We rent coil winding machines to motor rewinders and transformer shops. Each machine needs a small pneumatic nipper that cuts the wire after every coil and keeps hold of the offcut, so that no scrap drops into the winding. The end left on the coil must be cut flat.

Crews change often. They set the pressure too high and feed in things that no nipper can cut; it must then stall unharmed. If the air is vented, it must open by itself. Our depot replaces worn cutting edges with hand tools, without opening the air side.

The winder grips the nipper by a round body, and the cutting points stand square to that body. Some winders hold it by its rear face instead, and some have no room for a tube behind it. Shops are oily and dusty; the air is clean and lightly oiled.

The maker is a precision turning and milling shop without diamond wheels.

| Item | Target or limit |
|---|---|
| Volume | 1,500 a year |
| Copper wire, middle of the edge | 0.05 to 1.0 mm (1.0 mm takes 200 N) |
| Soft solder wire | up to 2.0 mm |
| Opening, middle of the edge | at least 3 mm |
| Points from the body's axis | 22 to 30 mm |
| Rate | 120 cuts a minute |
| Body | 24 mm round, at least 60 mm of it plain |
| Length with air fitting | at most 150 mm |
| Mass | at most 150 g |
| Air | 0.5 MPa working, 0.6 MPa top, 0.75 MPa proof |
| Connection | one 6 mm tube from a 3/2 valve; G1/8 ports at rear and side |
| Rear mounting | two M3 holes, 18 mm apart, either side of the port |

## Design

**200 N from a 24 mm body**

The hard figure is 200 N at the middle of the edge, from 0.5 MPa, inside a round body of 24 mm. One tube and a 3/2 valve mean that air closes the nipper and a spring must open it, so the spring's force comes off the thrust.

I put the cylinder in the body itself. A 20 mm bore leaves a 2 mm wall and gives 314 mm² × 0.5 MPa = 157 N. The return spring takes 35 N of that at full stroke, and I estimate seal drag at 9 N, so about 113 N is left. That is too little to cut with directly; it has to be multiplied and turned through a right angle.

The simplest head has one fixed blade and one moving jaw. For a 3 mm opening that jaw must swing about 9°. With a 36 mm tail that shuts beside the axis, the tail's outside then stands 9.2 mm off it, which leaves under 1 mm in a 10 mm radius for whatever drives it. Two jaws crossing on one pivot share the swing. At 6° each, the edges stand 4.0 mm apart at 19.3 mm from the pivot, and the tails stay under 8 mm from the axis.

The piston has to squeeze the two tails together. A flat wedge would need a keyed piston. A hollow cone works at any angle of rotation, so the piston can be plain turned work. With a 15° half-angle and friction of 0.12 (7°), each tail gets 113 / 2 / tan 22° = 140 N, and the lever makes that 140 × 36 / 19.3 = 260 N at the edge. The rounded tails touch a little off the jaws' middle plane, and the pivot rubs, so I count on 230 N.

The neighbouring choices fail. A 20° cone gives about 190 N. An 8° cone needs some 27 mm of stroke, and since tan 8° is 0.14, it would stick as soon as friction reached 0.15. An 18 mm bore gives about 170 N. I keep 15°, with a stroke of 13.8 mm.

**What the crews will do to it**

At 0.6 MPa, with a well-greased cone (friction 0.06), the thrust is 188 − 44 = 144 N, and a hard object sees 72 / tan 18.4° × 36 / 19.3 = 400 N, or up to a tenth more if it is thick and stops the piston early, against a slacker spring. Each tail then carries 400 × 19.3 / 36 = 214 N. The worst section is where the front tail is still half-lapped, 10.2 mm behind the pivot: 3.4 mm thick and 5.5 mm deep. Bending there is 214 × 25.8 / (3.4 × 5.5² / 6) = 320 MPa. The extra tenth makes it 350 MPa, and quenched and tempered 42CrMo4 yields at 900 MPa or more. The step's 0.5 mm root radius raises the stress locally, so fatigue there has to be worked out before release.

When the nipper closes on nothing, the edges would take the full thrust at every stroke. So the tails carry ground pads that stand 0.3 mm apart when the edges touch. As the jaws spring, the pads meet and take the rest. I estimate that this happens at about 150 N on the edges; it needs a test.

The jaws are milled from plate, since 1,500 a year doesn't pay for forging dies. Their own steel won't reach 60 HRC, and carbide needs diamond wheels. So each jaw gets a blade of O1 tool steel, copper-brazed against a shoulder, with a small boss to locate it. Jaw and blade are hardened together and ground last. The edges meet on lands only 0.05 mm high, so the two jaws mustn't wander sideways. A hollow rivet holds them as a pair with 0.01 mm of end play, set by two ground lengths.

That rivet also makes the head a unit that can be changed. The opposed cutting forces pass from jaw to jaw through it, and the 4 mm pivot pin holds mainly the piston's thrust: at most 188 N / (2 × 12.4 mm²) = 8 MPa in shear. The pin is pressed into one cheek only and can be punched out.

**Keeping the offcut**

Something must grip the wire before it parts, and still grip afterwards. Moulded pads beside the edges would need a mould, and sharp wire ends would cut them. I use a leaf of 0.15 mm hardened stainless strip on each jaw, with an upright tongue above the edge. At the middle of the edge the tongues lead the edges by 0.09 mm each, so they close first. They take 0.18 mm off the opening, which leaves 3.85 mm. One M2 screw clamps each leaf through a slot, and a shallow groove stops the foot from turning. For thicker wire the leaf slides back by up to 0.55 mm.

The blades' flat side faces the coil and stands 0.55 mm below the jaws. The blades start 12.4 mm from the pivot, just outside the body's 12 mm radius, so this step clears the cheeks.

**The air side**

Barrel, cap and piston are turned from 6061-T6 and anodised; the bore is then polished for the seal. The cap screws in on M22 × 0.75, and its spigot is the piston's rear stop. Both O-rings are 17 × 1.5 nitrile. The cap's ring is squeezed 20 %, the piston's only 12 %, to keep its drag low. The return spring is 1.4 mm wire with a rate of 0.98 N/mm, so it gives 21 N at home and 35 N at full stroke. Its chamber breathes through the fork's slot, which saves a rod seal.

The cone is 100Cr6, hardened, ground, and pressed into the piston; work only pushes it further onto its shoulder. A small spring between the tails opens the jaws with 1.5 to 2.4 N.

The cap has a G1/8 port on its axis and a second one in its side, closed by a taper plug that sits below the surface so that it can't foul a clamp. Fitting, plug, screws and O-rings are bought. There is no cable, and the 6 mm tube is the only hose.

**Assembly and service**

The head is built first: jaws crossed, rivet pressed in and flared, spring squeezed into its pockets, leaves screwed on. Into the greased barrel go the return spring, the piston with its cone, and the cap, all from the rear. The spring's free length of 66 mm ends 6.5 mm inside the barrel, so the piston's front land is already inside the barrel before it has to be pushed. The head slides in from the nose until its tails reach the cone, and the pin goes in last. To renew the edges, the depot punches out the pin and fits another head; the air side stays closed.

**Check against the brief**

- Copper, 1.0 mm at the middle of the edge: 230 N calculated against 200 N; to be tested. At the very points only 230 × 19.3 / 25.8 = 170 N is left, so thick copper belongs at the middle or nearer the pivot.
- Copper, 0.05 mm, and solder, 2.0 mm: to be tested.
- Flat end on the coil, and holding the offcut: to be tested.
- Opening: met, 3.85 mm between the leaves.
- Points from the axis: met, 25.7 mm open and 25.8 mm shut.
- 120 cuts a minute: to be tested. At 150 mm/s the forward stroke takes 0.09 s of the 0.5 s.
- Body: met, 24 mm, with 75 mm plain.
- Length: met, 134 mm with the jaws open.
- Mass: met by estimate, 134 g as drawn; a tenth more would still pass.
- Proof pressure: met by calculation, as hoop stress is 0.75 × 10 / 2 = 4 MPa against 240 MPa at yield; every unit is still to be leak-tested.
- Ports, tube and rear holes: sizes met, with two M3 holes 18 mm apart. The side port's thread starts 3.7 mm deep, so there the fitting's hexagon touches the body slightly before the taper is as tight as at the rear. Its seal is to be tested, and may need a fitting with a longer thread.
- Stalling unharmed: missed, because of the edges and leaves. The jaws stay below yield in plain bending, with fatigue at the step still open; the brazed joint and the cone's thin mouth are to be tested. But a hard object can nick the edges. A plain one stops them and pushes each leaf back only by its lead, 0.09 mm at the middle of the edge, where 1 mm copper pushes it 0.5 + 0.09 = 0.59 mm. Thick copper that the edges bite into, or a small screw with its head between the leaves, can still bend them for good. I know no cheap cure for either harm, so I need your answer before release: may a nicked edge or a bent leaf count as wear, put right by a change of head? If not, I have to find by trial a tougher edge that still cuts 1 mm copper with the force there is, and a backing that stops each leaf before it bends for good.
- Opening when vented: 21 N of spring against about 9 N of drag, so the piston returns while the bore is greased. A dry seal could stick. The jaws aren't shown to follow: their own spring gives only 2.4 × 14 / 19.3 = 1.7 N at the edges, which may not free them from metal they have bitten into. Both cases must be tried, and the spring concerned made stronger if it fails.
- Edge change with hand tools: met by layout; to be tried at the depot.
- Volume: turning and milling suit 1,500 a year.

Some weak spots stay open. Tool steel edges will need regrinding much sooner than carbide; a trial has to show how many cuts a head lasts. Neither the pivot nor the spring chamber, which breathes shop air, is sealed against dust. The nipper must first prove itself in such dust; if it binds or wears, the fork's slot needs a cover that still lets the chamber breathe. Crews must reset the leaves for wire over 1 mm, and for wire over 0.4 mm that lies near the leaves' knees. Solder of 2 mm uses the leaves' whole travel and must lie at the middle of the edge or further out. The clamp should stay off the last 12 mm of the barrel, where the thread leaves a 1 mm wall. The edges are open, so the nipper may run only behind the winder's guard. Before any nipper goes out to a shop, that guard must keep fingers out and have an interlock that vents the nipper's line whenever it is opened; this may mean a change to some winders. Until then the guarding is missed: for each type of winder it has to be worked out how far the guard's openings must stand from the edges, and how its interlock vents the line. The model still lacks this guard and its interlock, and anything to keep a hard object from nicking the edges or bending the leaves.

design.py (build123d, millimetres) builds the pieces and their assembly, and ends with product, the parts list, where each made piece names the folder of its shop programs. Its other words: bodies: what moves as one, the first standing still; joins: how the copies of a body hold; joints: a tree, each at 0 in the pose drawn; flexible: thin and springy; stops: copies that meet at the end of a range; followers: pushed along until they touch; springs: their two ends; order: each copy with the way it comes from, and how far; show: about six seconds of the product at work; stands: false if it is held, hung or bolted down; mounted: what a wall, door or bench holds; set: formed after fitting; bends: pressed aside as the other moves; part_of: the larger machine; yearly: how many are made in a year; spec: the ratings, loads, sizes and flows of such a product; drives: what moves each axis; tools: tool points with their payload; tolerances: datums, sizes and fits that matter, by piece.

FILE: design.py
"""Machine-mounted pneumatic wire nipper with a right-angle cut-and-hold head.

Air drives a piston forward. Its hollow cone squeezes the tails of two crossed jaws, whose blades part the wire
while two spring leaves hold the offcut. Two springs bring piston and jaws back when the line is vented.
x runs from the nose to the air fitting, z along the pivot pin, and the blades point to -y.
"""
from math import cos, hypot, radians, sin, sqrt, tan

from build123d import *


FRONT, REAR = -1, 1  # the side of the pivot on which a jaw's blade stands
UP, DOWN = (Align.CENTER, Align.CENTER, Align.MIN), (Align.CENTER, Align.CENTER, Align.MAX)

# Barrel; x from the tip of the nose
BODY_D = 24
BARREL_L = 95.5
SEAM_CHAMFER = 0.15
NOSE_D = 15
NOSE_L = 20
NOSE_FILLET = 1
CHEEKS_W = 14.5
FLAT_L = 14
RUNOUT_R = 6
SLOT_W = 7
SLOT_L = 20.5
SLOT_LEAD = 0.4  # leads the head in between the cheeks
PIVOT_X = 7
BORE_D = 20  # H8 before anodising, polished after it
SHOULDER_X = 23  # seat of the return spring
PASSAGE_D = 17  # way for the tails
PASSAGE_X = 20.3
DRILL_POINT = 118
THREAD_D, THREAD_PITCH = 22, 0.75  # M22 x 0.75 between barrel and cap, with thread lock
THREAD_CORE = THREAD_D - THREAD_PITCH
THREAD_DEPTH = 8.5
THREAD_RUNOUT = 1.3
SEAL_LEAD = 1.5  # ramp that leads the O-rings into the bore

# Rear cap; x from the seam
CAP_L = 19.5
CAP_FILLET = 0.8
SPIGOT_L = 16  # its end is the piston's rear stop
SPIGOT_THREAD_L = 8
RELIEF_D, RELIEF_W = 20.8, 1.5
PILOT_D = BORE_D - 0.1  # h8
LEAD_IN = 0.5  # chamfer on what enters a bore
SEAL_D, SEAL_CORD, GROOVE_W = 17, 1.5, 2  # one O-ring size for cap and piston
CAP_GROOVE_D, CAP_GROOVE_X = 17.6, -13.4  # 20 % squeeze
HOLLOW_D, HOLLOW_DEPTH = 15.5, 14.5
AIRWAY_D = 5
PORT_D, PORT_PITCH, PORT_CORE = 9.728, 0.907, 8.8  # G1/8, ISO 228
PORT_THREAD, PORT_DEPTH = 7.4, 8.8  # takes any ISO 16030 stud
PORT_SINK_D = 10.5
# The side port and the M3 holes are timed to the cap's thread, as the fork is to the barrel's
SIDE_PORT_X = 7  # plugged G1/8 port underneath
SIDE_THREAD, SIDE_DEPTH, SIDE_SINK_D = 11, 12.5, 11.5
SIDE_BORE_D = 10.2  # counterbore that clears the plug's large end
MOUNT_D, MOUNT_PITCH, MOUNT_SPAN = 3, 0.5, 18  # two M3 holes in the rear face
MOUNT_THREAD, MOUNT_DEPTH = 6, 7.5

# Piston and its cone; x from the front of each
PISTON_L = 30
PISTON_D = BORE_D - 0.1  # h8; 0.05 to 0.12 of play once both are anodised
NECK_D, NECK_L = 16, 18  # guides the return spring, with 0.5 of room
PISTON_GROOVE_D, PISTON_GROOVE_X = 17.35, 22  # 12 % squeeze, so that the spring overcomes its drag
SOCKET_D, SOCKET_DEPTH = 13.8, 6  # H6 seat of the cone
SOCKET_LEAD = 0.3
POCKET_D, POCKET_DEPTH = 13, 28  # lightens the piston
CONE_ANGLE = 15  # half-angle
CONE_L, CONE_HEAD_L, CONE_SHANK_L = 17, 7, 5
CONE_END_WALL = 1.5
CONE_SHANK_D = SOCKET_D + 0.04  # press fit; the work only ever pushes it onto its shoulder
UNDERCUT_R, UNDERCUT_DEPTH = 0.5, 0.25  # run-out for the grinding wheel
EDGE_BREAK = 0.2

# Jaws, drawn shut; x and y from the pivot, z from the middle of the slot
OPENING = 6  # degrees that each jaw stands open
JAW_T = SLOT_W - 0.1
HUB_R = 8
HUB_CORNER_R = 7
LAP_R = 9.5  # room for the other jaw's hub and its root fillets
LAP_PLAY = 0.01  # all the end play of the riveted pair, so that the edges stay within 0.02 of one plane
LAP_BAND = 0.004  # plus or minus, on the two ground lengths that set it
# The rear arm's step stops a loose head just past its opening, so that its tails enter the passage
FRONT_ARM_Y, REAR_ARM_Y = 5, 8.3  # where the arms regain their full thickness
FRONT_TAIL_X, REAR_TAIL_X = 10.2, 6  # and where the tails do
CLEAR = 12  # well outside hub and arm
LAPS = {FRONT: [(-CLEAR, -FRONT_ARM_Y, 0, CLEAR), (2, -CLEAR, FRONT_TAIL_X, CLEAR)],
        REAR: [(-CLEAR, -REAR_ARM_Y, CLEAR, -1.2), (-2, 0, REAR_TAIL_X, CLEAR)]}
FLOOR_R = 0.5  # at the foot of every step, against cracks
THROAT = 0.4  # arms and tails stand back from the line on which the edges meet
PAD_X, PAD_RAMP, PAD_GAP = 31, 2, 0.15  # stop pads on the tails: they meet once the edges press with about 150 N, and take the rest
ROOT_R = 2.1
BACK_R = 35  # curved back of arm and blade
STEP_Y = 13.5  # face that carries the leaf
GUIDE_W, GUIDE_DEPTH = 3.15, 0.05  # groove in that face, which keeps the leaf's foot from turning and leaves it proud for the screw
BEAK_Y, BEAK_TOP = 24.2, -0.7  # the thin end of the arm, which backs the blade
TAIL_L, TAIL_END_R, TAIL_TAPER = 36, 3.45, 5
HEEL_X, HEEL_ANGLE, WAIST_R = 7.5, 35, 4
CROWN_R, CROWN_L, CROWN_FADE_R, CROWN_FADE = 3, 6, 20, 35  # rounding that rides in the cone
CROWN_X, CROWN_T = 19, 6.3  # from here the tail is thinner, so that its rounding bears close to the jaws' middle plane
SEAT_X, SEAT_D, SEAT_DEPTH = 14, 4, 2.4  # pockets of the jaw spring
SCREW_D, SCREW_PITCH, SCREW_L = 2, 0.4, 3
SCREW_HEAD_D, SCREW_KEY, SCREW_SOCKET = 3.8, 1.5, 1.1
SCREW_X, SCREW_Z = 4.6, 1.45
SCREW_THREAD, SCREW_DEPTH = 3.45, 4.05

# Blades, in the jaws' coordinates
BLADE_T = 1.5
BLADE_ROOT, BLADE_TIP = 12.4, 25.8
TIP_W = 0.4
FLUSH_Z = -4  # the flat side, which carries the cutting edge
BEVEL_ANGLE = 55
EDGE_LAND = 0.05  # the edges meet on this flat, and can't ride up each other's bevel
BOSS_X, BOSS_Y = 3.8, 15.5  # a boss on the blade sits in the jaw's seat and holds it against the shoulder for brazing
BOSS_HOLE_D, BOSS_HOLE_DEPTH = 2.5, 0.6
BOSS_D, BOSS_H = BOSS_HOLE_D - 0.08, BOSS_HOLE_DEPTH - 0.1
RAMP_ANGLE = 25  # from the jaw's side down to the flat side
WORK_Y = 19.3  # middle of the edge
BACK_Y = BLADE_TIP - sqrt(BACK_R ** 2 - (BACK_R - HUB_R + TIP_W) ** 2)  # where the back begins to curve

# Holding leaves, in the jaws' coordinates. They are drawn set for wire up to 1 mm at the middle of the edge, and grip it before the edges do;
# for thicker wire, or wire over 0.4 mm that lies nearer their knees, they slide back to shut 0.5 closer than it is thick, or as far as they go
LEAF_T, LEAF_BEND_R = 0.15, 0.5
FOOT_Y = STEP_Y - GUIDE_DEPTH
FOOT_R, FOOT_SLOT_W = 1.5, 2.1
SET_BACK, SET_ON = 0.55, 0.2  # travel of a leaf under its screw; the slot ends inside the head's rim, where the foot bends
WEB_X, WEB_Y = 1.3, 15.1
JOG_ANGLE = 45  # brings the tongue over the cutting edge
TONGUE_LEAD, TONGUE_TOE = 0.03, 1.2  # ahead of the edge at the knee, and degrees toward the other tongue: the tongues meet tip first, then lie flat
KNEE_Y = WEB_Y + (WEB_X + TONGUE_LEAD) / tan(radians(JOG_ANGLE))
TONGUE_ROOT, TONGUE_HEEL, TONGUE_TIP = 17, 18.2, 24.7
TONGUE_Z, TONGUE_TIP_H = -1.6, 0.8

# Pivot
PIN_HOLE_D = 4
PIN_D = PIN_HOLE_D - 0.02
PIN_SEAT_D, PIN_SEAT_L = PIN_HOLE_D + 0.025, 3.3  # press fit in the cheek under its head; a punch drives it out to change the head
PIN_HEAD_D, PIN_HEAD_H = 5, 1.8
PIN_PROUD, PIN_CHAMFER = 1.2, 0.3
RIVET_BORE_D = 8  # the rear jaw turns here
RIVET_D = RIVET_BORE_D - 0.02
RIVET_HOLE_D = 6  # in the front jaw
RIVET_TAIL_D = RIVET_HOLE_D + 0.015  # pressed in up to its shoulder, then flared
FLANGE_D, FLANGE_T, FLANGE_SUNK = 11.5, 1, 0.05
RECESS_D, RECESS_Z = FLANGE_D + 0.4, JAW_T / 2 - FLANGE_SUNK - FLANGE_T
FLARE_D, RIVET_LEAD = 7.2, 0.3

# Springs: wire, outside diameter, active coils, free length
RETURN_WIRE, RETURN_D, RETURN_COILS, RETURN_FREE = 1.4, 19.3, 7, 66  # 21 to 35 N; slack, it leaves the piston's land inside the barrel
OPENER_WIRE, OPENER_D, OPENER_COILS, OPENER_FREE = 0.32, 3.7, 9, 13.5  # 1.5 to 2.4 N, at 440 to 700 MPa

# Push-in fitting R1/8 for 6 mm tube; z from the cap's face
TUBE_D, ORIFICE_D = 6, 4.5
FITTING_IN, FITTING_NECK = 4.5, 3.2
FITTING_HEX, FITTING_HEX_H, FITTING_CLOCK = 12, 6, 52
FITTING_CORNERS = 13.5  # the hexagon's corners are turned off
FITTING_D, FITTING_H = 11, 15.5
RING_D, RING_GAP, RING_T = 11.2, 0.7, 1.4
SLEEVE_D, SLEEVE_L, TUBE_DEPTH = 8, 4.5, 14
BARB_D, BARB_L = 8.8, 1  # keeps the release ring in

# Side plug, DIN 906 R1/8
PLUG_L, PLUG_KEY, PLUG_SOCKET = 8, 5, 4
PLUG_GAUGE, PLUG_WRENCHED = 4, 1.5 * PORT_PITCH  # ISO 7-1: how far it goes in by hand, and further by key
PLUG_SUNK = 1.1
SIDE_BORE_DEPTH = round(PLUG_SUNK + PLUG_L - PLUG_GAUGE - PLUG_WRENCHED, 1)

PRESSURE, TOP_PRESSURE, PROOF_PRESSURE = 0.5, 0.6, 0.75  # MPa
CUT_FORCE = 200  # N, for 1 mm copper; the middle of the edge gets about 230 at 0.5 MPa
STALL_FORCE = 400  # N, at top pressure on something too hard to cut


def point_length(d):
    """Length of a twist drill's point."""
    return d / 2 / tan(radians(DRILL_POINT / 2))


def back_x(y):
    """Width of arm and blade, from the cutting edge to the back, at y from the pivot."""
    return HUB_R - BACK_R + sqrt(BACK_R ** 2 - (y - BACK_Y) ** 2)


def tail_y(x):
    """Outer flank of a tail at x."""
    return PAD_GAP + TAIL_END_R / cos(radians(TAIL_TAPER)) + (TAIL_L - x) * tan(radians(TAIL_TAPER))


def cone_apex(opening):
    """Where the cone's apex lies when it touches the crowns of jaws that stand so far open."""
    centre = Vector(TAIL_L, PAD_GAP).rotate(Axis.Z, opening) + Vector(0, TAIL_END_R - CROWN_R).rotate(Axis.Z, -CONE_ANGLE)
    radius = hypot(centre.Y, CROWN_T / 2 - CROWN_R) + CROWN_R / cos(radians(CONE_ANGLE))
    return PIVOT_X + centre.X + radius / tan(radians(CONE_ANGLE))


AXIS_Z = BODY_D / 2
PISTON_X = BARREL_L - SPIGOT_L - PISTON_L
CONE_X = PISTON_X - CONE_HEAD_L
CONE_MOUTH_D = 2 * (cone_apex(OPENING) - CONE_X) * tan(radians(CONE_ANGLE))
CONE_END_D = CONE_MOUTH_D - 2 * CONE_L * tan(radians(CONE_ANGLE))
STROKE = round(cone_apex(OPENING) - cone_apex(0), 2)
RETURN_L = PISTON_X + NECK_L - SHOULDER_X
SEAT_AT = Vector(SEAT_X, THROAT).rotate(Axis.Z, OPENING)  # mouth of the rear jaw's pocket, open
OPENER_L = 2 * (SEAT_AT.Y + SEAT_DEPTH + point_length(SEAT_D - OPENER_D))
PISTON_AREA = Circle(BORE_D / 2).area


def drilled(at, along, d, depth, thread_d=0, thread_depth=0, sink_d=0):
    """What a drill, a tap and a 90 degree countersink take away."""
    mouth = thread_d or d
    wall = [(sink_d / 2, 0), (mouth / 2, (sink_d - mouth) / 2)] if sink_d else [(mouth / 2, 0)]
    if thread_d:
        wall += [(thread_d / 2, thread_depth), (d / 2, thread_depth)]
    with BuildPart(mode=Mode.PRIVATE) as hole:
        with BuildSketch(Plane.XZ):
            Polygon((0, -1), (wall[0][0], -1), *wall, (d / 2, depth), (0, depth + point_length(d)), align=None)
        revolve(axis=Axis.Z)
    return Plane(origin=at, z_dir=along) * hole.part


def make_barrel():
    thread_end = BARREL_L - THREAD_DEPTH
    with BuildPart() as barrel:
        with BuildSketch() as section:
            Polygon((0, 0), (BARREL_L, 0), (BARREL_L, BODY_D / 2), (NOSE_L, BODY_D / 2), (0, NOSE_D / 2), align=None)
            fillet(section.vertices().group_by(Axis.X)[0].sort_by(Axis.Y)[-1], NOSE_FILLET)
            chamfer(section.vertices().group_by(Axis.X)[-1].sort_by(Axis.Y)[-1], SEAM_CHAMFER)
        revolve(axis=Axis.X)
        with BuildSketch():  # passage, cylinder bore and the cap's thread
            Polygon((PASSAGE_X - point_length(PASSAGE_D), 0), (BARREL_L, 0), (BARREL_L, THREAD_D / 2), (thread_end, THREAD_D / 2),
                    (thread_end, THREAD_CORE / 2), (thread_end - THREAD_RUNOUT, THREAD_CORE / 2),
                    (thread_end - THREAD_RUNOUT - SEAL_LEAD, BORE_D / 2), (SHOULDER_X, BORE_D / 2),
                    (SHOULDER_X, PASSAGE_D / 2), (PASSAGE_X, PASSAGE_D / 2), align=None)
        revolve(axis=Axis.X, mode=Mode.SUBTRACT)
        with BuildSketch(Plane.XZ):  # the cheeks' flats and their run-outs
            with Locations((FLAT_L + RUNOUT_R, CHEEKS_W / 2)):
                RectangleRounded(2 * NOSE_L, BODY_D, RUNOUT_R, align=(Align.MAX, Align.MIN))
            mirror(about=Plane.XZ)
        extrude(amount=BODY_D, both=True, mode=Mode.SUBTRACT)
        Box(2 * SLOT_L, 2 * BODY_D, SLOT_W, mode=Mode.SUBTRACT)
        with BuildSketch(Plane.XZ):  # lead-in at the slot's mouth
            Polygon((0, SLOT_W / 2 + SLOT_LEAD), (SLOT_W / 2 + SLOT_LEAD, 0), (0, -SLOT_W / 2 - SLOT_LEAD), align=None)
        extrude(amount=BODY_D, both=True, mode=Mode.SUBTRACT)
        with Locations((PIVOT_X, 0, 0)):
            Hole(PIN_HOLE_D / 2)
        mouths = barrel.edges().filter_by(GeomType.CIRCLE).filter_by(lambda e: e.radius < PIN_HEAD_D / 2 and abs(e.arc_center.Z) > SLOT_W)
        chamfer(mouths, EDGE_BREAK)
    return barrel.part


def make_rear_cap():
    with BuildPart() as cap:
        with BuildSketch() as section:
            Polygon((-SPIGOT_L, 0), (CAP_L, 0), (CAP_L, BODY_D / 2), (SEAM_CHAMFER, BODY_D / 2), (0, BODY_D / 2 - SEAM_CHAMFER),
                    (0, RELIEF_D / 2), (-RELIEF_W, RELIEF_D / 2), (-RELIEF_W, THREAD_D / 2),
                    (LEAD_IN - SPIGOT_THREAD_L, THREAD_D / 2), (-SPIGOT_THREAD_L, THREAD_D / 2 - LEAD_IN), (-SPIGOT_THREAD_L, PILOT_D / 2),
                    (LEAD_IN - SPIGOT_L, PILOT_D / 2), (-SPIGOT_L, PILOT_D / 2 - LEAD_IN), align=None)
            fillet(section.vertices().group_by(Axis.X)[-1].sort_by(Axis.Y)[-1], CAP_FILLET)
            with Locations((CAP_GROOVE_X, CAP_GROOVE_D / 2)):
                Rectangle(GROOVE_W, SEAL_CORD, align=(Align.CENTER, Align.MIN), mode=Mode.SUBTRACT)
        revolve(axis=Axis.X)
        Cylinder(AIRWAY_D / 2, 2 * CAP_L, rotation=(0, 90, 0), mode=Mode.SUBTRACT)
        add(drilled((-SPIGOT_L, 0, 0), (1, 0, 0), HOLLOW_D, HOLLOW_DEPTH), mode=Mode.SUBTRACT)
        add(drilled((CAP_L, 0, 0), (-1, 0, 0), PORT_CORE, PORT_DEPTH, PORT_D, PORT_THREAD, PORT_SINK_D), mode=Mode.SUBTRACT)
        add(drilled((SIDE_PORT_X, 0, -BODY_D / 2), (0, 0, 1), PORT_CORE, SIDE_DEPTH, PORT_D, SIDE_THREAD, SIDE_SINK_D), mode=Mode.SUBTRACT)
        with Locations((SIDE_PORT_X, 0, -BODY_D / 2)):
            Cylinder(SIDE_BORE_D / 2, SIDE_BORE_DEPTH, align=UP, mode=Mode.SUBTRACT)
        for y in (-MOUNT_SPAN / 2, MOUNT_SPAN / 2):
            add(drilled((CAP_L, y, 0), (-1, 0, 0), MOUNT_D - MOUNT_PITCH, MOUNT_DEPTH, MOUNT_D, MOUNT_THREAD), mode=Mode.SUBTRACT)
    return cap.part


def make_piston():
    with BuildPart() as piston:
        with BuildSketch() as section:
            Polygon((0, 0), (PISTON_L, 0), (PISTON_L, PISTON_D / 2), (NECK_L, PISTON_D / 2), (NECK_L, NECK_D / 2), (0, NECK_D / 2), align=None)
            rear, front = section.vertices().group_by(Axis.Y)[-1].sort_by(Axis.X, reverse=True)
            chamfer(rear, LEAD_IN)
            chamfer(front, EDGE_BREAK)
            with Locations((PISTON_GROOVE_X, PISTON_GROOVE_D / 2)):
                Rectangle(GROOVE_W, SEAL_CORD, align=(Align.CENTER, Align.MIN), mode=Mode.SUBTRACT)
        revolve(axis=Axis.X)
        with Locations(Plane.YZ.rotated((0, 0, 180))):
            CounterBoreHole(POCKET_D / 2, SOCKET_D / 2, SOCKET_DEPTH, POCKET_DEPTH)
        chamfer(piston.edges().group_by(Axis.X)[0].sort_by(SortBy.RADIUS)[0], SOCKET_LEAD)
    return piston.part


def make_cone():
    with BuildPart() as cone:
        with BuildSketch():
            Polygon((0, CONE_MOUTH_D / 2), (CONE_L, CONE_END_D / 2), (CONE_L, CONE_END_D / 2 + CONE_END_WALL), (CONE_HEAD_L + CONE_SHANK_L, CONE_SHANK_D / 2),
                    (CONE_HEAD_L, CONE_SHANK_D / 2), (CONE_HEAD_L, NECK_D / 2), (EDGE_BREAK, NECK_D / 2), (0, NECK_D / 2 - EDGE_BREAK), align=None)
            with Locations((CONE_HEAD_L + UNDERCUT_R, CONE_SHANK_D / 2 - UNDERCUT_DEPTH + UNDERCUT_R)):
                Circle(UNDERCUT_R, mode=Mode.SUBTRACT)
        revolve(axis=Axis.X)
    return cone.part


def jaw_outline(side, stock=0):
    """A jaw seen along the pivot: arm, hub and tail, with any grinding stock on the stop pad."""
    throat = (side * THROAT, -sqrt(HUB_R ** 2 - THROAT ** 2))
    tail_end = (TAIL_L + TAIL_END_R, side * PAD_GAP)
    pad = [(PAD_X - PAD_RAMP, side * THROAT), *[(x, side * (PAD_GAP - stock)) for x in (PAD_X, TAIL_L + TAIL_END_R)]] + [tail_end] * bool(stock)
    flank_end = (TAIL_L + TAIL_END_R * sin(radians(TAIL_TAPER)), side * (PAD_GAP + TAIL_END_R * cos(radians(TAIL_TAPER))))
    corner = HUB_R - HUB_CORNER_R
    with BuildSketch() as outline:
        with BuildLine():
            Polyline(throat, (side * THROAT, -BEAK_Y), (side * back_x(BEAK_Y), -BEAK_Y))
            RadiusArc((side * back_x(BEAK_Y), -BEAK_Y), (side * HUB_R, -BACK_Y), -side * BACK_R)
            RadiusArc((-HUB_R, corner), (-corner, HUB_R), HUB_CORNER_R)
            RadiusArc(tail_end, flank_end, -side * TAIL_END_R)
            if side == FRONT:
                root = (sqrt(HUB_R ** 2 - THROAT ** 2), -THROAT)
                flank = IntersectingLine(flank_end, Vector(-1, 0).rotate(Axis.Z, TAIL_TAPER), CenterArc((0, 0), HUB_R, -90, 90, mode=Mode.PRIVATE))
                waist = flank @ 1
                RadiusArc(waist, throat, HUB_R)
                Line((-HUB_R, -BACK_Y), (-HUB_R, corner))
                Line((-corner, HUB_R), (0, HUB_R))
                RadiusArc((0, HUB_R), root, HUB_R)
                Polyline(root, *pad)
            else:
                root = (HUB_R, THROAT)
                waist_x = HEEL_X + (HUB_R - tail_y(HEEL_X)) / (tan(radians(HEEL_ANGLE)) - tan(radians(TAIL_TAPER)))
                waist = (waist_x, tail_y(waist_x))
                Polyline((HUB_R, -BACK_Y), root, *pad)
                Polyline(flank_end, waist, (HEEL_X, HUB_R), (-corner, HUB_R))
                Line((-HUB_R, corner), (-HUB_R, 0))
                RadiusArc((-HUB_R, 0), throat, -HUB_R)
        make_face()
        for at, radius in ((throat, ROOT_R), (root, ROOT_R), (waist, WAIST_R)):
            fillet(outline.vertices().sort_by_distance(at)[0], radius)
    return outline.sketch


def crown_path(side):
    """The line that the rounding follows: in from the side, along the tail's flank and round its end."""
    along = Vector(1, 0).rotate(Axis.Z, -side * TAIL_TAPER)
    flank_end = Vector(TAIL_L, side * PAD_GAP) + along.rotate(Axis.Z, side * 90) * TAIL_END_R
    with BuildLine(mode=Mode.PRIVATE) as path:
        fade = JernArc(flank_end - along * CROWN_L, -along, CROWN_FADE_R, -side * CROWN_FADE, mode=Mode.PRIVATE)
        ThreePointArc(fade @ 1, fade @ 0.5, fade @ 0)
        Line(flank_end - along * CROWN_L, flank_end)
        end = JernArc(flank_end, along, TAIL_END_R, -side * (90 - TAIL_TAPER))
        Line(end @ 1, end @ 1 - Vector(0, side * TAIL_END_R))
    return Wire(path.edges())


def bevel(side, start):
    """What the wheel takes away above the cutting edge, from start to beyond the point."""
    rise = JAW_T / 2 - FLUSH_Z - EDGE_LAND
    with BuildPart(mode=Mode.PRIVATE) as wedge:
        with BuildSketch(Plane.XZ.offset(start)):
            Polygon((0, FLUSH_Z + EDGE_LAND), (side * rise / tan(radians(BEVEL_ANGLE)), JAW_T / 2), (0, JAW_T / 2), align=None)
        extrude(amount=BLADE_TIP, dir=(0, -1, 0))
    return wedge.part


def cleared(floor, way, corners=None):
    """The room that a bull-nosed cutter clears up or down from a floor: a rectangle (x0, y0, x1, y1), or the round of the lap."""
    with BuildPart(mode=Mode.PRIVATE) as room:
        with BuildSketch(Plane.XY.offset(floor)):
            if corners:
                x0, y0, x1, y1 = corners
                Polygon((x0, y0), (x1, y0), (x1, y1), (x0, y1), align=None)
            else:
                Circle(LAP_R)
        extrude(amount=JAW_T, dir=(0, 0, way))
        fillet(room.edges().group_by(Axis.Z, reverse=way < 0)[0], FLOOR_R)
    return room.part


def spring_seat(side):
    """Mouth and direction of a tail's pocket. The two pockets are in line when the jaws stand open."""
    return Vector(SEAT_X, side * THROAT), Vector(0, side).rotate(Axis.Z, -side * OPENING)


def make_jaw(side):
    outline, crown = jaw_outline(side), crown_path(side)
    first, last = crown @ 0, crown @ 1
    inward = (crown % 0).rotate(Axis.Z, -side * 90) * 2 * CROWN_R
    with BuildPart() as jaw:
        with BuildSketch():  # the tail's crown, rounded from both faces
            with BuildLine():
                add(crown)
                Polyline(first, first + inward, (first.X + inward.X, last.Y), last)
            make_face()
        extrude(amount=CROWN_T / 2, both=True)
        fillet(jaw.edges().filter_by(Axis.Z, reverse=True).filter_by(lambda e: crown.distance_to(e @ 0.5) < CROWN_T / 2 + 0.01), CROWN_R)
        Box(2 * (CROWN_X + FLOOR_R), 2 * BLADE_TIP, JAW_T)
        for way in (-1, 1):  # steps down to the thinner end
            add(cleared(way * CROWN_T / 2, way, (CROWN_X, -CLEAR, TAIL_L, CLEAR)), mode=Mode.SUBTRACT)
        extrude(outline, amount=JAW_T / 2, both=True, mode=Mode.INTERSECT)
        add(cleared(side * LAP_PLAY / 2, -side), mode=Mode.SUBTRACT)  # half-lap
        for corners in LAPS[side]:
            add(cleared(side * LAP_PLAY / 2, -side, corners), mode=Mode.SUBTRACT)
        add(cleared(BEAK_TOP, 1, (-CLEAR, -BLADE_TIP, CLEAR, -STEP_Y)), mode=Mode.SUBTRACT)  # step for the leaf
        add(cleared(FLUSH_Z + BLADE_T, -1, (-CLEAR, -BLADE_TIP, CLEAR, -BLADE_ROOT)), mode=Mode.SUBTRACT)  # seat of the blade
        add(bevel(side, STEP_Y), mode=Mode.SUBTRACT)
        with Locations((0, -STEP_Y, SCREW_Z)):  # guide of the leaf's foot
            Box(2 * CLEAR, 2 * GUIDE_DEPTH, GUIDE_W, mode=Mode.SUBTRACT)
        with Locations((side * BOSS_X, -BOSS_Y, FLUSH_Z + BLADE_T)):
            Cylinder(BOSS_HOLE_D / 2, BOSS_HOLE_DEPTH, align=UP, mode=Mode.SUBTRACT)
        if side == FRONT:
            with Locations(-Plane.XY.offset(-JAW_T / 2)):
                CounterSinkHole(RIVET_HOLE_D / 2, FLARE_D / 2, counter_sink_angle=90)
            with Locations((0, 0, -LAP_PLAY / 2)):
                CounterSinkHole(RIVET_HOLE_D / 2, RIVET_HOLE_D / 2 + RIVET_LEAD, counter_sink_angle=90)
        else:
            with Locations((0, 0, RECESS_Z)):
                CounterSinkHole(RIVET_BORE_D / 2, RIVET_BORE_D / 2 + RIVET_LEAD, counter_sink_angle=90)
                Cylinder(RECESS_D / 2, JAW_T, align=UP, mode=Mode.SUBTRACT)
        add(drilled(*spring_seat(side), SEAT_D, SEAT_DEPTH), mode=Mode.SUBTRACT)
        add(drilled((side * SCREW_X, -FOOT_Y, SCREW_Z), (0, 1, 0), SCREW_D - SCREW_PITCH, SCREW_DEPTH, SCREW_D, SCREW_THREAD), mode=Mode.SUBTRACT)
    return jaw.part


def make_front_jaw():
    return make_jaw(FRONT)


def make_rear_jaw():
    return make_jaw(REAR)


def blade_outline(side, stock=0):
    """A blade seen along the pivot, with any grinding stock on its cutting edge."""
    with BuildSketch(mode=Mode.PRIVATE) as outline:
        with BuildLine():
            Polyline((side * back_x(BLADE_ROOT), -BLADE_ROOT), (-side * stock, -BLADE_ROOT), (-side * stock, -BLADE_TIP), (side * TIP_W, -BLADE_TIP))
            RadiusArc((side * TIP_W, -BLADE_TIP), (side * back_x(BLADE_ROOT), -BLADE_ROOT), -side * BACK_R)
        make_face()
    return outline.sketch


def make_blade(side):
    drop, top = -JAW_T / 2 - FLUSH_Z, FLUSH_Z + BLADE_T
    with BuildPart() as blade:
        with BuildSketch(Plane.XY.offset(FLUSH_Z)):
            add(blade_outline(side))
        extrude(amount=BLADE_T)
        add(bevel(side, BLADE_ROOT), mode=Mode.SUBTRACT)
        with BuildSketch(Plane.YZ):  # ramp at the root, and a chamfer that clears the seat's corner
            Polygon((-BLADE_ROOT, -JAW_T / 2), (-BLADE_ROOT - drop / tan(radians(RAMP_ANGLE)), FLUSH_Z), (-BLADE_ROOT, FLUSH_Z), align=None)
            Polygon((-BLADE_ROOT, top - FLOOR_R), (-BLADE_ROOT, top), (-BLADE_ROOT - FLOOR_R, top), align=None)
        extrude(amount=HUB_R, both=True, mode=Mode.SUBTRACT)
        with Locations((side * BOSS_X, -BOSS_Y, top)):
            Cylinder(BOSS_D / 2, BOSS_H, align=UP)
    return blade.part


def make_front_blade():
    return make_blade(FRONT)


def make_rear_blade():
    return make_blade(REAR)


def leaf_corners():
    """Middle of the rear leaf's sheet, seen along the pivot: heel, foot, web, knee and tip."""
    web_x, knee_x = WEB_X + LEAF_T / 2, LEAF_T / 2 - TONGUE_LEAD
    return [Vector(SCREW_X + SET_ON + FOOT_R, -FOOT_Y - LEAF_T / 2), Vector(web_x, -FOOT_Y - LEAF_T / 2), Vector(web_x, -WEB_Y),
            Vector(knee_x, -KNEE_Y), Vector(knee_x - (TONGUE_TIP - KNEE_Y) * tan(radians(TONGUE_TOE)), -TONGUE_TIP)]


def tongue_outline():
    """Corners (y, z) of the tongue's gripping face."""
    return [(-TONGUE_ROOT, SCREW_Z + FOOT_R), (-TONGUE_TIP, TONGUE_Z + TONGUE_TIP_H), (-TONGUE_TIP, TONGUE_Z),
            (-TONGUE_HEEL, TONGUE_Z), (-TONGUE_ROOT, SCREW_Z - FOOT_R)]


def make_leaf(side):
    """A slotted foot under the screw, a jogged web, and a tapered tongue that stands upright over the cutting edge."""
    heel_x = SCREW_X + SET_ON
    with BuildPart() as leaf:
        with BuildSketch():
            with BuildLine():
                FilletPolyline(*leaf_corners(), radius=LEAF_BEND_R + LEAF_T / 2)
            trace(line_width=LEAF_T)
        extrude(amount=JAW_T / 2, both=True)
        with BuildSketch(Plane.YZ):
            Polygon((0, SCREW_Z + FOOT_R), *tongue_outline(), (0, SCREW_Z - FOOT_R), align=None)
        extrude(amount=CLEAR, both=True, mode=Mode.INTERSECT)
        with BuildSketch(Plane.XZ.offset(FOOT_Y)):  # round heel and slot
            with Locations((heel_x, SCREW_Z)):
                Rectangle(CLEAR, JAW_T, align=(Align.MIN, Align.CENTER))
                Circle(FOOT_R, mode=Mode.SUBTRACT)
            with Locations((heel_x - (SET_BACK + SET_ON) / 2, SCREW_Z)):
                SlotCenterToCenter(SET_BACK + SET_ON, FOOT_SLOT_W)
        extrude(amount=LEAF_T, mode=Mode.SUBTRACT)
        if side == FRONT:
            mirror(about=Plane.YZ, mode=Mode.REPLACE)
    return leaf.part


def make_front_leaf():
    return make_leaf(FRONT)


def make_rear_leaf():
    return make_leaf(REAR)


def make_rivet(flared=True):
    """Hollow shoulder rivet. Its tail is flared into the front jaw; the rear jaw turns under its flange, whose height over the shoulder sets the end play."""
    top = RECESS_Z + FLANGE_T
    flare = (FLARE_D - RIVET_TAIL_D) / 2
    spare = flare ** 2 * (RIVET_TAIL_D / 2 + flare / 3) / ((RIVET_TAIL_D / 2) ** 2 - (PIN_HOLE_D / 2) ** 2)  # tube that fills the flare
    end = -JAW_T / 2 - (0 if flared else spare)
    tail = [(RIVET_TAIL_D / 2, end + flare), (FLARE_D / 2, end)] if flared else [(RIVET_TAIL_D / 2, end)]
    with BuildPart() as rivet:
        with BuildSketch(Plane.XZ) as section:
            Polygon((PIN_HOLE_D / 2, top), (FLANGE_D / 2, top), (FLANGE_D / 2, RECESS_Z), (RIVET_D / 2, RECESS_Z),
                    (RIVET_D / 2, -LAP_PLAY / 2), (RIVET_TAIL_D / 2, -LAP_PLAY / 2), *tail, (PIN_HOLE_D / 2, end), align=None)
            chamfer(section.vertices().group_by(Axis.X)[0], RIVET_LEAD)
        revolve(axis=Axis.Z)
    return rivet.part


def make_pivot_pin():
    with BuildPart() as pin:
        Cylinder(PIN_D / 2, CHEEKS_W + PIN_PROUD, align=UP)
        Cylinder(PIN_HEAD_D / 2, PIN_HEAD_H, align=DOWN)
        ends = pin.edges().group_by(Axis.Z)
        chamfer(ends[0] + ends[-1], PIN_CHAMFER)
        Cylinder(PIN_SEAT_D / 2, PIN_SEAT_L, align=UP)
        with Locations((0, 0, PIN_SEAT_L)):
            Cone(PIN_SEAT_D / 2, PIN_D / 2, PIN_CHAMFER, align=UP)
    return pin.part


def coil(outside, wire, length):
    with BuildPart() as spring:
        Cylinder(outside / 2, length, align=UP)
        Hole(outside / 2 - wire)
    return spring.part


def make_return_spring():
    return coil(RETURN_D, RETURN_WIRE, RETURN_L)


def make_jaw_spring():
    return coil(OPENER_D, OPENER_WIRE, OPENER_L)


def make_o_ring():
    with BuildPart() as ring:
        Torus((SEAL_D + SEAL_CORD) / 2, SEAL_CORD / 2)
    return ring.part


def make_leaf_screw():
    with BuildPart() as screw:  # ISO 4762 M2
        Cylinder(SCREW_HEAD_D / 2, SCREW_D, align=UP)
        Cylinder(SCREW_D / 2, SCREW_L, align=DOWN)
        ends = screw.edges().group_by(Axis.Z)
        chamfer(ends[0] + ends[-1], SCREW_PITCH / 2)
        with BuildSketch(Plane.XY.offset(SCREW_D)):
            RegularPolygon(SCREW_KEY / 2, 6, major_radius=False)
        extrude(amount=-SCREW_SOCKET, mode=Mode.SUBTRACT)
    return screw.part


def make_side_plug():
    with BuildPart() as plug:
        Cone(PORT_D / 2 - PLUG_GAUGE / 32, PORT_D / 2 + (PLUG_L - PLUG_GAUGE) / 32, PLUG_L, align=DOWN)  # tapers 1:16
        ends = plug.edges().group_by(Axis.Z)
        chamfer(ends[0] + ends[-1], 0.6 * PORT_PITCH)
        with BuildSketch():
            RegularPolygon(PLUG_KEY / 2, 6, major_radius=False)
        extrude(amount=-PLUG_SOCKET, mode=Mode.SUBTRACT)
        Cone(PLUG_KEY / 2, PLUG_KEY / 2 + PORT_PITCH, LEAD_IN, align=DOWN, mode=Mode.SUBTRACT)
    return plug.part


def make_fitting_body():
    corners = FITTING_CORNERS / 2
    slope = (corners - FITTING_D / 2) * tan(radians(30))
    hex_top = FITTING_NECK + FITTING_HEX_H
    with BuildPart() as body:
        with BuildSketch(Plane.XZ):
            Polygon((ORIFICE_D / 2, -FITTING_IN), (PORT_D / 2 - LEAD_IN, -FITTING_IN), (PORT_D / 2, LEAD_IN - FITTING_IN),
                    (PORT_D / 2, FITTING_NECK), (FITTING_D / 2, FITTING_NECK), (corners, FITTING_NECK + slope), (corners, hex_top - slope),
                    (FITTING_D / 2, hex_top), (FITTING_D / 2, FITTING_H - EDGE_BREAK), (FITTING_D / 2 - EDGE_BREAK, FITTING_H),
                    (ORIFICE_D / 2, FITTING_H), align=None)
        revolve(axis=Axis.Z)
        with BuildSketch():
            RegularPolygon(FITTING_HEX / 2, 6, major_radius=False)
        extrude(amount=FITTING_H, both=True, mode=Mode.INTERSECT)
        with Locations((0, 0, FITTING_H)):
            Hole(TUBE_D / 2 + 0.1, TUBE_DEPTH - RING_GAP - RING_T)
            Hole(SLEEVE_D / 2, SLEEVE_L)
        with Locations((0, 0, FITTING_H - SLEEVE_L + BARB_L)):
            Cylinder(BARB_D / 2, BARB_L + RING_GAP, align=DOWN, mode=Mode.SUBTRACT)
    return body.part


def make_release_ring():
    with BuildPart() as ring:
        with Locations((0, 0, FITTING_H + RING_GAP)):
            Cylinder(RING_D / 2, RING_T, align=UP)
            fillet(ring.edges().filter_by(GeomType.CIRCLE), RING_T / 4)
            Cylinder(SLEEVE_D / 2, SLEEVE_L + RING_GAP, align=DOWN)
        with Locations((0, 0, FITTING_H - SLEEVE_L)):
            Cylinder(BARB_D / 2, BARB_L, align=UP)
            Hole(TUBE_D / 2 + 0.1)
    return ring.part


def on_axis(x):
    """A place on the barrel's axis."""
    return Location((x, 0, AXIS_Z))


def on_jaw(side):
    """A jaw's place, open."""
    return Location((PIVOT_X, 0, AXIS_Z), (0, 0, side * OPENING))


def jaw_point(side, x, y, z):
    return [round(v, 3) for v in (on_jaw(side) * Location((side * x, y, z))).position]


def thread(male, d, pitch, start, end):
    return {"male": male, "d": d, "pitch": pitch, "from": list(start), "to": list(end)}


def jaw_tolerances(side):
    """All that fits is ground from the lap's face and the bore."""
    lap = [0, HUB_R - 1, side * LAP_PLAY / 2]
    bore = [(RIVET_HOLE_D if side == FRONT else RIVET_BORE_D) / 2, 0, side * RECESS_Z / 2]
    features = [{"at": bore, "size": "H6"}, {"at": [0, HUB_R - 1, side * JAW_T / 2], "place": 0.01}, {"at": [PAD_X + 2, side * PAD_GAP, 0], "place": 0.01}]
    if side == REAR:
        features.append({"at": [(RIVET_D + FLANGE_D) / 4, 0, RECESS_Z], "place": LAP_BAND})
    return {"general": "ISO 2768-mK", "datums": [lap, bore], "features": features}

if __name__ == "__main__":
    along_x = Rotation(0, 90, 0)
    fitting = on_axis(BARREL_L + CAP_L) * along_x * Rotation(0, 0, FITTING_CLOCK)
    screw, o_ring = make_leaf_screw(), make_o_ring()
    assembly = Compound(children=[
        on_axis(0) * make_barrel(),  # Barrel-1
        on_axis(BARREL_L) * make_rear_cap(),  # Rear cap-1
        on_axis(BARREL_L + CAP_GROOVE_X) * along_x * o_ring,  # O-ring-1
        Location((BARREL_L + SIDE_PORT_X, 0, PLUG_SUNK), (180, 0, 0)) * make_side_plug(),  # Side plug-1
        fitting * make_fitting_body(),  # Air fitting-1
        fitting * make_release_ring(),  # Release ring-1
        on_axis(PISTON_X) * make_piston(),  # Piston-1
        on_axis(CONE_X) * make_cone(),  # Cone-1
        on_axis(PISTON_X + PISTON_GROOVE_X) * along_x * o_ring,  # O-ring-2
        on_axis(SHOULDER_X) * along_x * make_return_spring(),  # Return spring-1
        Location((PIVOT_X, 0, AXIS_Z - CHEEKS_W / 2)) * make_pivot_pin(),  # Pivot pin-1
        on_jaw(FRONT) * make_front_jaw(),  # Front jaw-1
        on_jaw(FRONT) * make_front_blade(),  # Front blade-1
        on_jaw(FRONT) * make_front_leaf(),  # Front leaf-1
        on_jaw(FRONT) * make_rivet(),  # Hollow rivet-1
        on_jaw(REAR) * make_rear_jaw(),  # Rear jaw-1
        on_jaw(REAR) * make_rear_blade(),  # Rear blade-1
        on_jaw(REAR) * make_rear_leaf(),  # Rear leaf-1
        *[on_jaw(side) * Location((side * SCREW_X, -FOOT_Y - LEAF_T, SCREW_Z), (90, 0, 0)) * screw for side in (FRONT, REAR)],  # Leaf screw
        Location((PIVOT_X + SEAT_AT.X, OPENER_L / 2, AXIS_Z), (90, 0, 0)) * make_jaw_spring(),  # Jaw spring-1
    ])

PIVOT = [PIVOT_X, 0, AXIS_Z]
FITTING = "push-in pneumatic fitting R1/8, 6 mm tube, straight, hexagon 12, 10 bar"

product = {
    "name": "Pneumatic wire nipper",
    "yearly": 1500,
    "part_of": "coil winding machine",
    "stands": False,
    "mounted": ["Barrel-1"],
    "pieces": {
        "Barrel": {"folder": "barrel", "material": "aluminium 6061-T6", "finish": "anodised aluminium",
                   "threads": [thread(False, THREAD_D, THREAD_PITCH, (BARREL_L, 0, 0), (BARREL_L - THREAD_DEPTH, 0, 0))]},
        "Rear cap": {"folder": "rear_cap", "material": "aluminium 6061-T6", "finish": "anodised aluminium",
                     "threads": [thread(True, THREAD_D, THREAD_PITCH, (-RELIEF_W, 0, 0), (-SPIGOT_THREAD_L, 0, 0))]},
        "Piston": {"folder": "piston", "material": "aluminium 6061-T6", "finish": "anodised aluminium"},
        "Cone": {"folder": "cone", "material": "bearing steel 100Cr6", "finish": "steel"},
        "Front jaw": {"folder": "front_jaw", "material": "alloy steel 42CrMo4", "finish": "steel"},
        "Rear jaw": {"folder": "rear_jaw", "material": "alloy steel 42CrMo4", "finish": "steel"},
        "Front blade": {"folder": "front_blade", "material": "tool steel O1", "finish": "#5c5c5a steel"},
        "Rear blade": {"folder": "rear_blade", "material": "tool steel O1", "finish": "#5c5c5a steel"},
        "Front leaf": {"folder": "front_leaf", "material": "stainless steel 420", "finish": "stainless steel", "flexible": True},
        "Rear leaf": {"folder": "rear_leaf", "material": "stainless steel 420", "finish": "stainless steel", "flexible": True},
        "Hollow rivet": {"folder": "hollow_rivet", "material": "case-hardening steel 16MnCr5", "finish": "steel", "set": True},
        "Pivot pin": {"folder": "pivot_pin", "material": "bearing steel 100Cr6", "finish": "steel"},
        "Return spring": {"folder": "return_spring", "material": "spring steel", "finish": "steel"},
        "Jaw spring": {"folder": "jaw_spring", "material": "spring steel", "finish": "steel"},
        "Leaf screw": {"bought": f"ISO4762 M{SCREW_D}x{SCREW_L}", "finish": "stainless steel"},  # with thread lock
        "O-ring": {"bought": f"ORING {SEAL_D}x{SEAL_CORD}", "material": "rubber NBR"},  # greased, like bore and cone: it drags about 9 N, and would stick dry
        # Plug and fitting go in with thread sealant
        "Side plug": {"bought": "taper screw plug DIN906 R1/8, steel, hexagon socket 5", "material": "mild steel S235", "finish": "zinc steel", "grams": 3.6,
                      "threads": [{**thread(True, PORT_D, PORT_PITCH, (0, 0, 0), (0, 0, -PLUG_L)), "taper": "1:16"}]},
        "Air fitting": {"bought": FITTING, "material": "brass", "finish": "nickel", "grams": 11,
                        "threads": [{**thread(True, PORT_D, PORT_PITCH, (0, 0, FITTING_NECK), (0, 0, -FITTING_IN)), "taper": "1:16"}]},
        "Release ring": {"bought": FITTING, "material": "pom", "finish": "#9a9c96 plastic", "grams": 0.3},
    },
    "bodies": {
        "frame": ["Barrel-1"],
        "piston": ["Piston-1", "Cone-1", "O-ring-2"],
        "front jaw": ["Front jaw-1", "Front blade-1", "Front leaf-1", "Leaf screw-1", "Hollow rivet-1"],
        "rear jaw": ["Rear jaw-1", "Rear blade-1", "Rear leaf-1", "Leaf screw-2"],
    },
    "joins": [
        ["Cone-1", "Piston-1", "press"],
        ["Pivot pin-1", "Barrel-1", "press"],
        ["Hollow rivet-1", "Front jaw-1", "stake"],
        ["Front blade-1", "Front jaw-1", "braze"],  # copper-brazed in the furnace, normalised, hardened as one, then ground
        ["Rear blade-1", "Rear jaw-1", "braze"],
    ],
    "joints": [
        {"name": "piston", "type": "slide", "on": "frame", "moves": "piston", "at": [PISTON_X, 0, AXIS_Z], "axis": [-1, 0, 0], "range": [0, STROKE]},
        {"name": "front jaw", "type": "hinge", "on": "frame", "moves": "front jaw", "at": PIVOT, "axis": [0, 0, 1], "range": [0, OPENING]},
        {"name": "rear jaw", "type": "hinge", "on": "frame", "moves": "rear jaw", "at": PIVOT, "axis": [0, 0, -1], "range": [0, OPENING]},
    ],
    "followers": [
        {"joint": "front jaw", "between": ["Front jaw-1", "Cone-1"], "toward": -1},
        {"joint": "rear jaw", "between": ["Rear jaw-1", "Cone-1"], "toward": -1},
    ],
    "stops": [
        {"joint": "piston", "at": 0, "between": ["Piston-1", "Rear cap-1"]},
        {"joint": "piston", "at": STROKE, "between": ["Cone-1", "Front jaw-1"]},  # the edges meet, and the cone seats on the tails as they close pad on pad
    ],
    "bends": [["Front leaf-1", "Rear leaf-1"]],
    "springs": [
        {"copy": "Return spring-1", "from": ["frame", [SHOULDER_X, 0, AXIS_Z]], "to": ["piston", [SHOULDER_X + RETURN_L, 0, AXIS_Z]]},
        {"copy": "Jaw spring-1", "from": ["rear jaw", [PIVOT_X + SEAT_AT.X, OPENER_L / 2, AXIS_Z]], "to": ["front jaw", [PIVOT_X + SEAT_AT.X, -OPENER_L / 2, AXIS_Z]]},
    ],
    # Supply: air at 0.5 MPa from the winder's 3/2 valve, by a 6 mm tube. There is nothing electric; venting the line opens the jaws.
    # The ratings are gross thrust. The edges are open, so the nipper works only behind the winder's guard.
    "drives": [{"joint": "piston", "by": ["Barrel-1", "Piston-1"], "rated": round(PRESSURE * PISTON_AREA), "peak": round(TOP_PRESSURE * PISTON_AREA), "speed": 150}],
    "tools": [{"on": "Front blade-1", "at": jaw_point(FRONT, 0, -WORK_Y, FLUSH_Z), "payload_kg": 0.002}],  # an offcut of wire
    "order": [
        {"group": "front half", "steps": [{"put": ["Front jaw-1"]}, {"put": ["Front blade-1"], "from": [0, 0, -1], "travel": 10}]},
        {"group": "rear half", "steps": [{"put": ["Rear jaw-1"]}, {"put": ["Rear blade-1"], "from": [0, 0, -1], "travel": 10}]},
        {"group": "head", "steps": [
            {"put": ["@front half"]},
            {"put": ["@rear half"], "from": [0, 0, 1], "travel": 15},
            {"put": ["Hollow rivet-1"], "from": [0, 0, 1], "travel": 15},
            {"put": ["Jaw spring-1"], "from": [0, 0, 1], "travel": 15},
            *[{"put": [copy], "from": list(Vector(0, -1).rotate(Axis.Z, side * OPENING)), "travel": 20}
              for copy, side in (("Front leaf-1", FRONT), ("Leaf screw-1", FRONT), ("Rear leaf-1", REAR), ("Leaf screw-2", REAR))],
        ]},
        {"group": "plunger", "steps": [
            {"put": ["Piston-1"]},
            {"put": ["Cone-1"], "from": [-1, 0, 0], "travel": 20},
            {"put": ["O-ring-2"], "from": [1, 0, 0], "travel": 15},
        ]},
        {"group": "cap", "steps": [
            {"put": ["Rear cap-1"]},
            {"put": ["O-ring-1"], "from": [-1, 0, 0], "travel": 15},
            {"put": ["Side plug-1"], "from": [0, 0, -1], "travel": 20},
            {"put": ["Air fitting-1", "Release ring-1"], "from": [1, 0, 0], "travel": 20},
        ]},
        {"put": ["Barrel-1"]},
        {"put": ["Return spring-1"], "from": [1, 0, 0], "travel": 85},
        {"put": ["@plunger"], "from": [1, 0, 0], "travel": 65},
        {"put": ["@cap"], "from": [1, 0, 0], "travel": 30},
        {"put": ["@head"], "from": [-1, 0, 0], "travel": 55},
        {"put": ["Pivot pin-1"], "from": [0, 0, -1], "travel": 25},
    ],
    "tolerances": {
        "Barrel": {"general": "ISO 2768-mK", "datums": [[BARREL_L, 0, (BODY_D + THREAD_D) / 4], [PISTON_X, 0, BORE_D / 2]],
                   "features": [{"at": [PISTON_X, 0, BORE_D / 2], "size": "H8", "ra": 0.4},
                                *[{"at": [PIVOT_X, 0, way * (SLOT_W + CHEEKS_W) / 4], "size": "H7"} for way in (-1, 1)],
                                *[{"at": [FLAT_L, 0, way * SLOT_W / 2], "place": 0.025} for way in (-1, 1)]]},
        "Piston": {"general": "ISO 2768-mK", "datums": [[PISTON_L - 2, 0, PISTON_D / 2]],
                   "features": [*[{"at": [x, 0, PISTON_D / 2], "size": "h8"} for x in (NECK_L + 1, PISTON_L - 2)],
                                {"at": [NECK_L / 2, 0, NECK_D / 2], "size": "h10"},
                                {"at": [SOCKET_DEPTH / 2, 0, SOCKET_D / 2], "size": "H6"},
                                {"at": [PISTON_GROOVE_X, 0, PISTON_GROOVE_D / 2], "size": "h9"}]},
        "Rear cap": {"general": "ISO 2768-mK", "datums": [[0, 0, (BODY_D + THREAD_D) / 4], [-SPIGOT_THREAD_L - 2, 0, PILOT_D / 2]],
                     "features": [*[{"at": [x, 0, PILOT_D / 2], "size": "h8"} for x in (1 - SPIGOT_L, -SPIGOT_THREAD_L - 2)],
                                  {"at": [CAP_GROOVE_X, 0, CAP_GROOVE_D / 2], "size": "h9"}]},
        "Cone": {"general": "ISO 2768-mK", "features": [{"at": [CONE_HEAD_L + CONE_SHANK_L / 2, 0, CONE_SHANK_D / 2], "size": "h5"},
                                                         {"at": [CONE_HEAD_L / 2, 0, NECK_D / 2], "size": "h10"}]},
        "Pivot pin": {"general": "ISO 2768-mK", "features": [{"at": [PIN_SEAT_D / 2, 0, PIN_SEAT_L / 2], "size": "h5"},
                                                              {"at": [PIN_D / 2, 0, CHEEKS_W / 2], "size": "h6", "ra": 0.4}]},
        "Hollow rivet": {"general": "ISO 2768-mK", "datums": [[(RIVET_D + FLANGE_D) / 4, 0, RECESS_Z], [RIVET_D / 2, 0, RECESS_Z / 2]],
                         "features": [{"at": [RIVET_D / 2, 0, RECESS_Z / 2], "size": "h5", "ra": 0.4},
                                      {"at": [RIVET_TAIL_D / 2, 0, -JAW_T / 4], "size": "h5"},
                                      {"at": [0, 0, 0], "size": "H6", "ra": 0.4},
                                      {"at": [(RIVET_D + RIVET_TAIL_D) / 4, 0, -LAP_PLAY / 2], "place": LAP_BAND}]},
        "Front jaw": jaw_tolerances(FRONT),
        "Rear jaw": jaw_tolerances(REAR),
    },
    "show": [
        {"move": {"piston": STROKE}, "seconds": 1.5}, {"move": {"piston": 0}, "seconds": 1.5},
        *[{"move": {"piston": end}, "seconds": 0.5} for end in (STROKE, 0) * 3],
    ],
    "spec": {
        "grams": 123,
        "size": [135, 38, BODY_D],
        "mates": [["Rear cap-1", "G1/8"]],
        "work": [{"drive": "piston", "by": "fluid", "out": side, "travel": OPENING, "newtons": CUT_FORCE * WORK_Y, "rated": round(PRESSURE * PISTON_AREA)}
                 for side in ("front jaw", "rear jaw")],
        "loads": [{"in": "Barrel-1", "bar": 10 * PROOF_PRESSURE},
                  {"on": "Front blade-1", "newtons": STALL_FORCE, "way": [-1, 0, 0], "at": jaw_point(FRONT, 0, -WORK_Y, FLUSH_Z)},
                  {"on": "Rear blade-1", "newtons": STALL_FORCE, "way": [1, 0, 0], "at": jaw_point(REAR, 0, -WORK_Y, FLUSH_Z)}],
        "flows": [{"of": "air", "bar": 10 * PRESSURE, "in": [BARREL_L + CAP_L + FITTING_H, 0, AXIS_Z], "out": [BARREL_L - SPIGOT_L + 1, 0, AXIS_Z], "bore": 3}],
    },
}
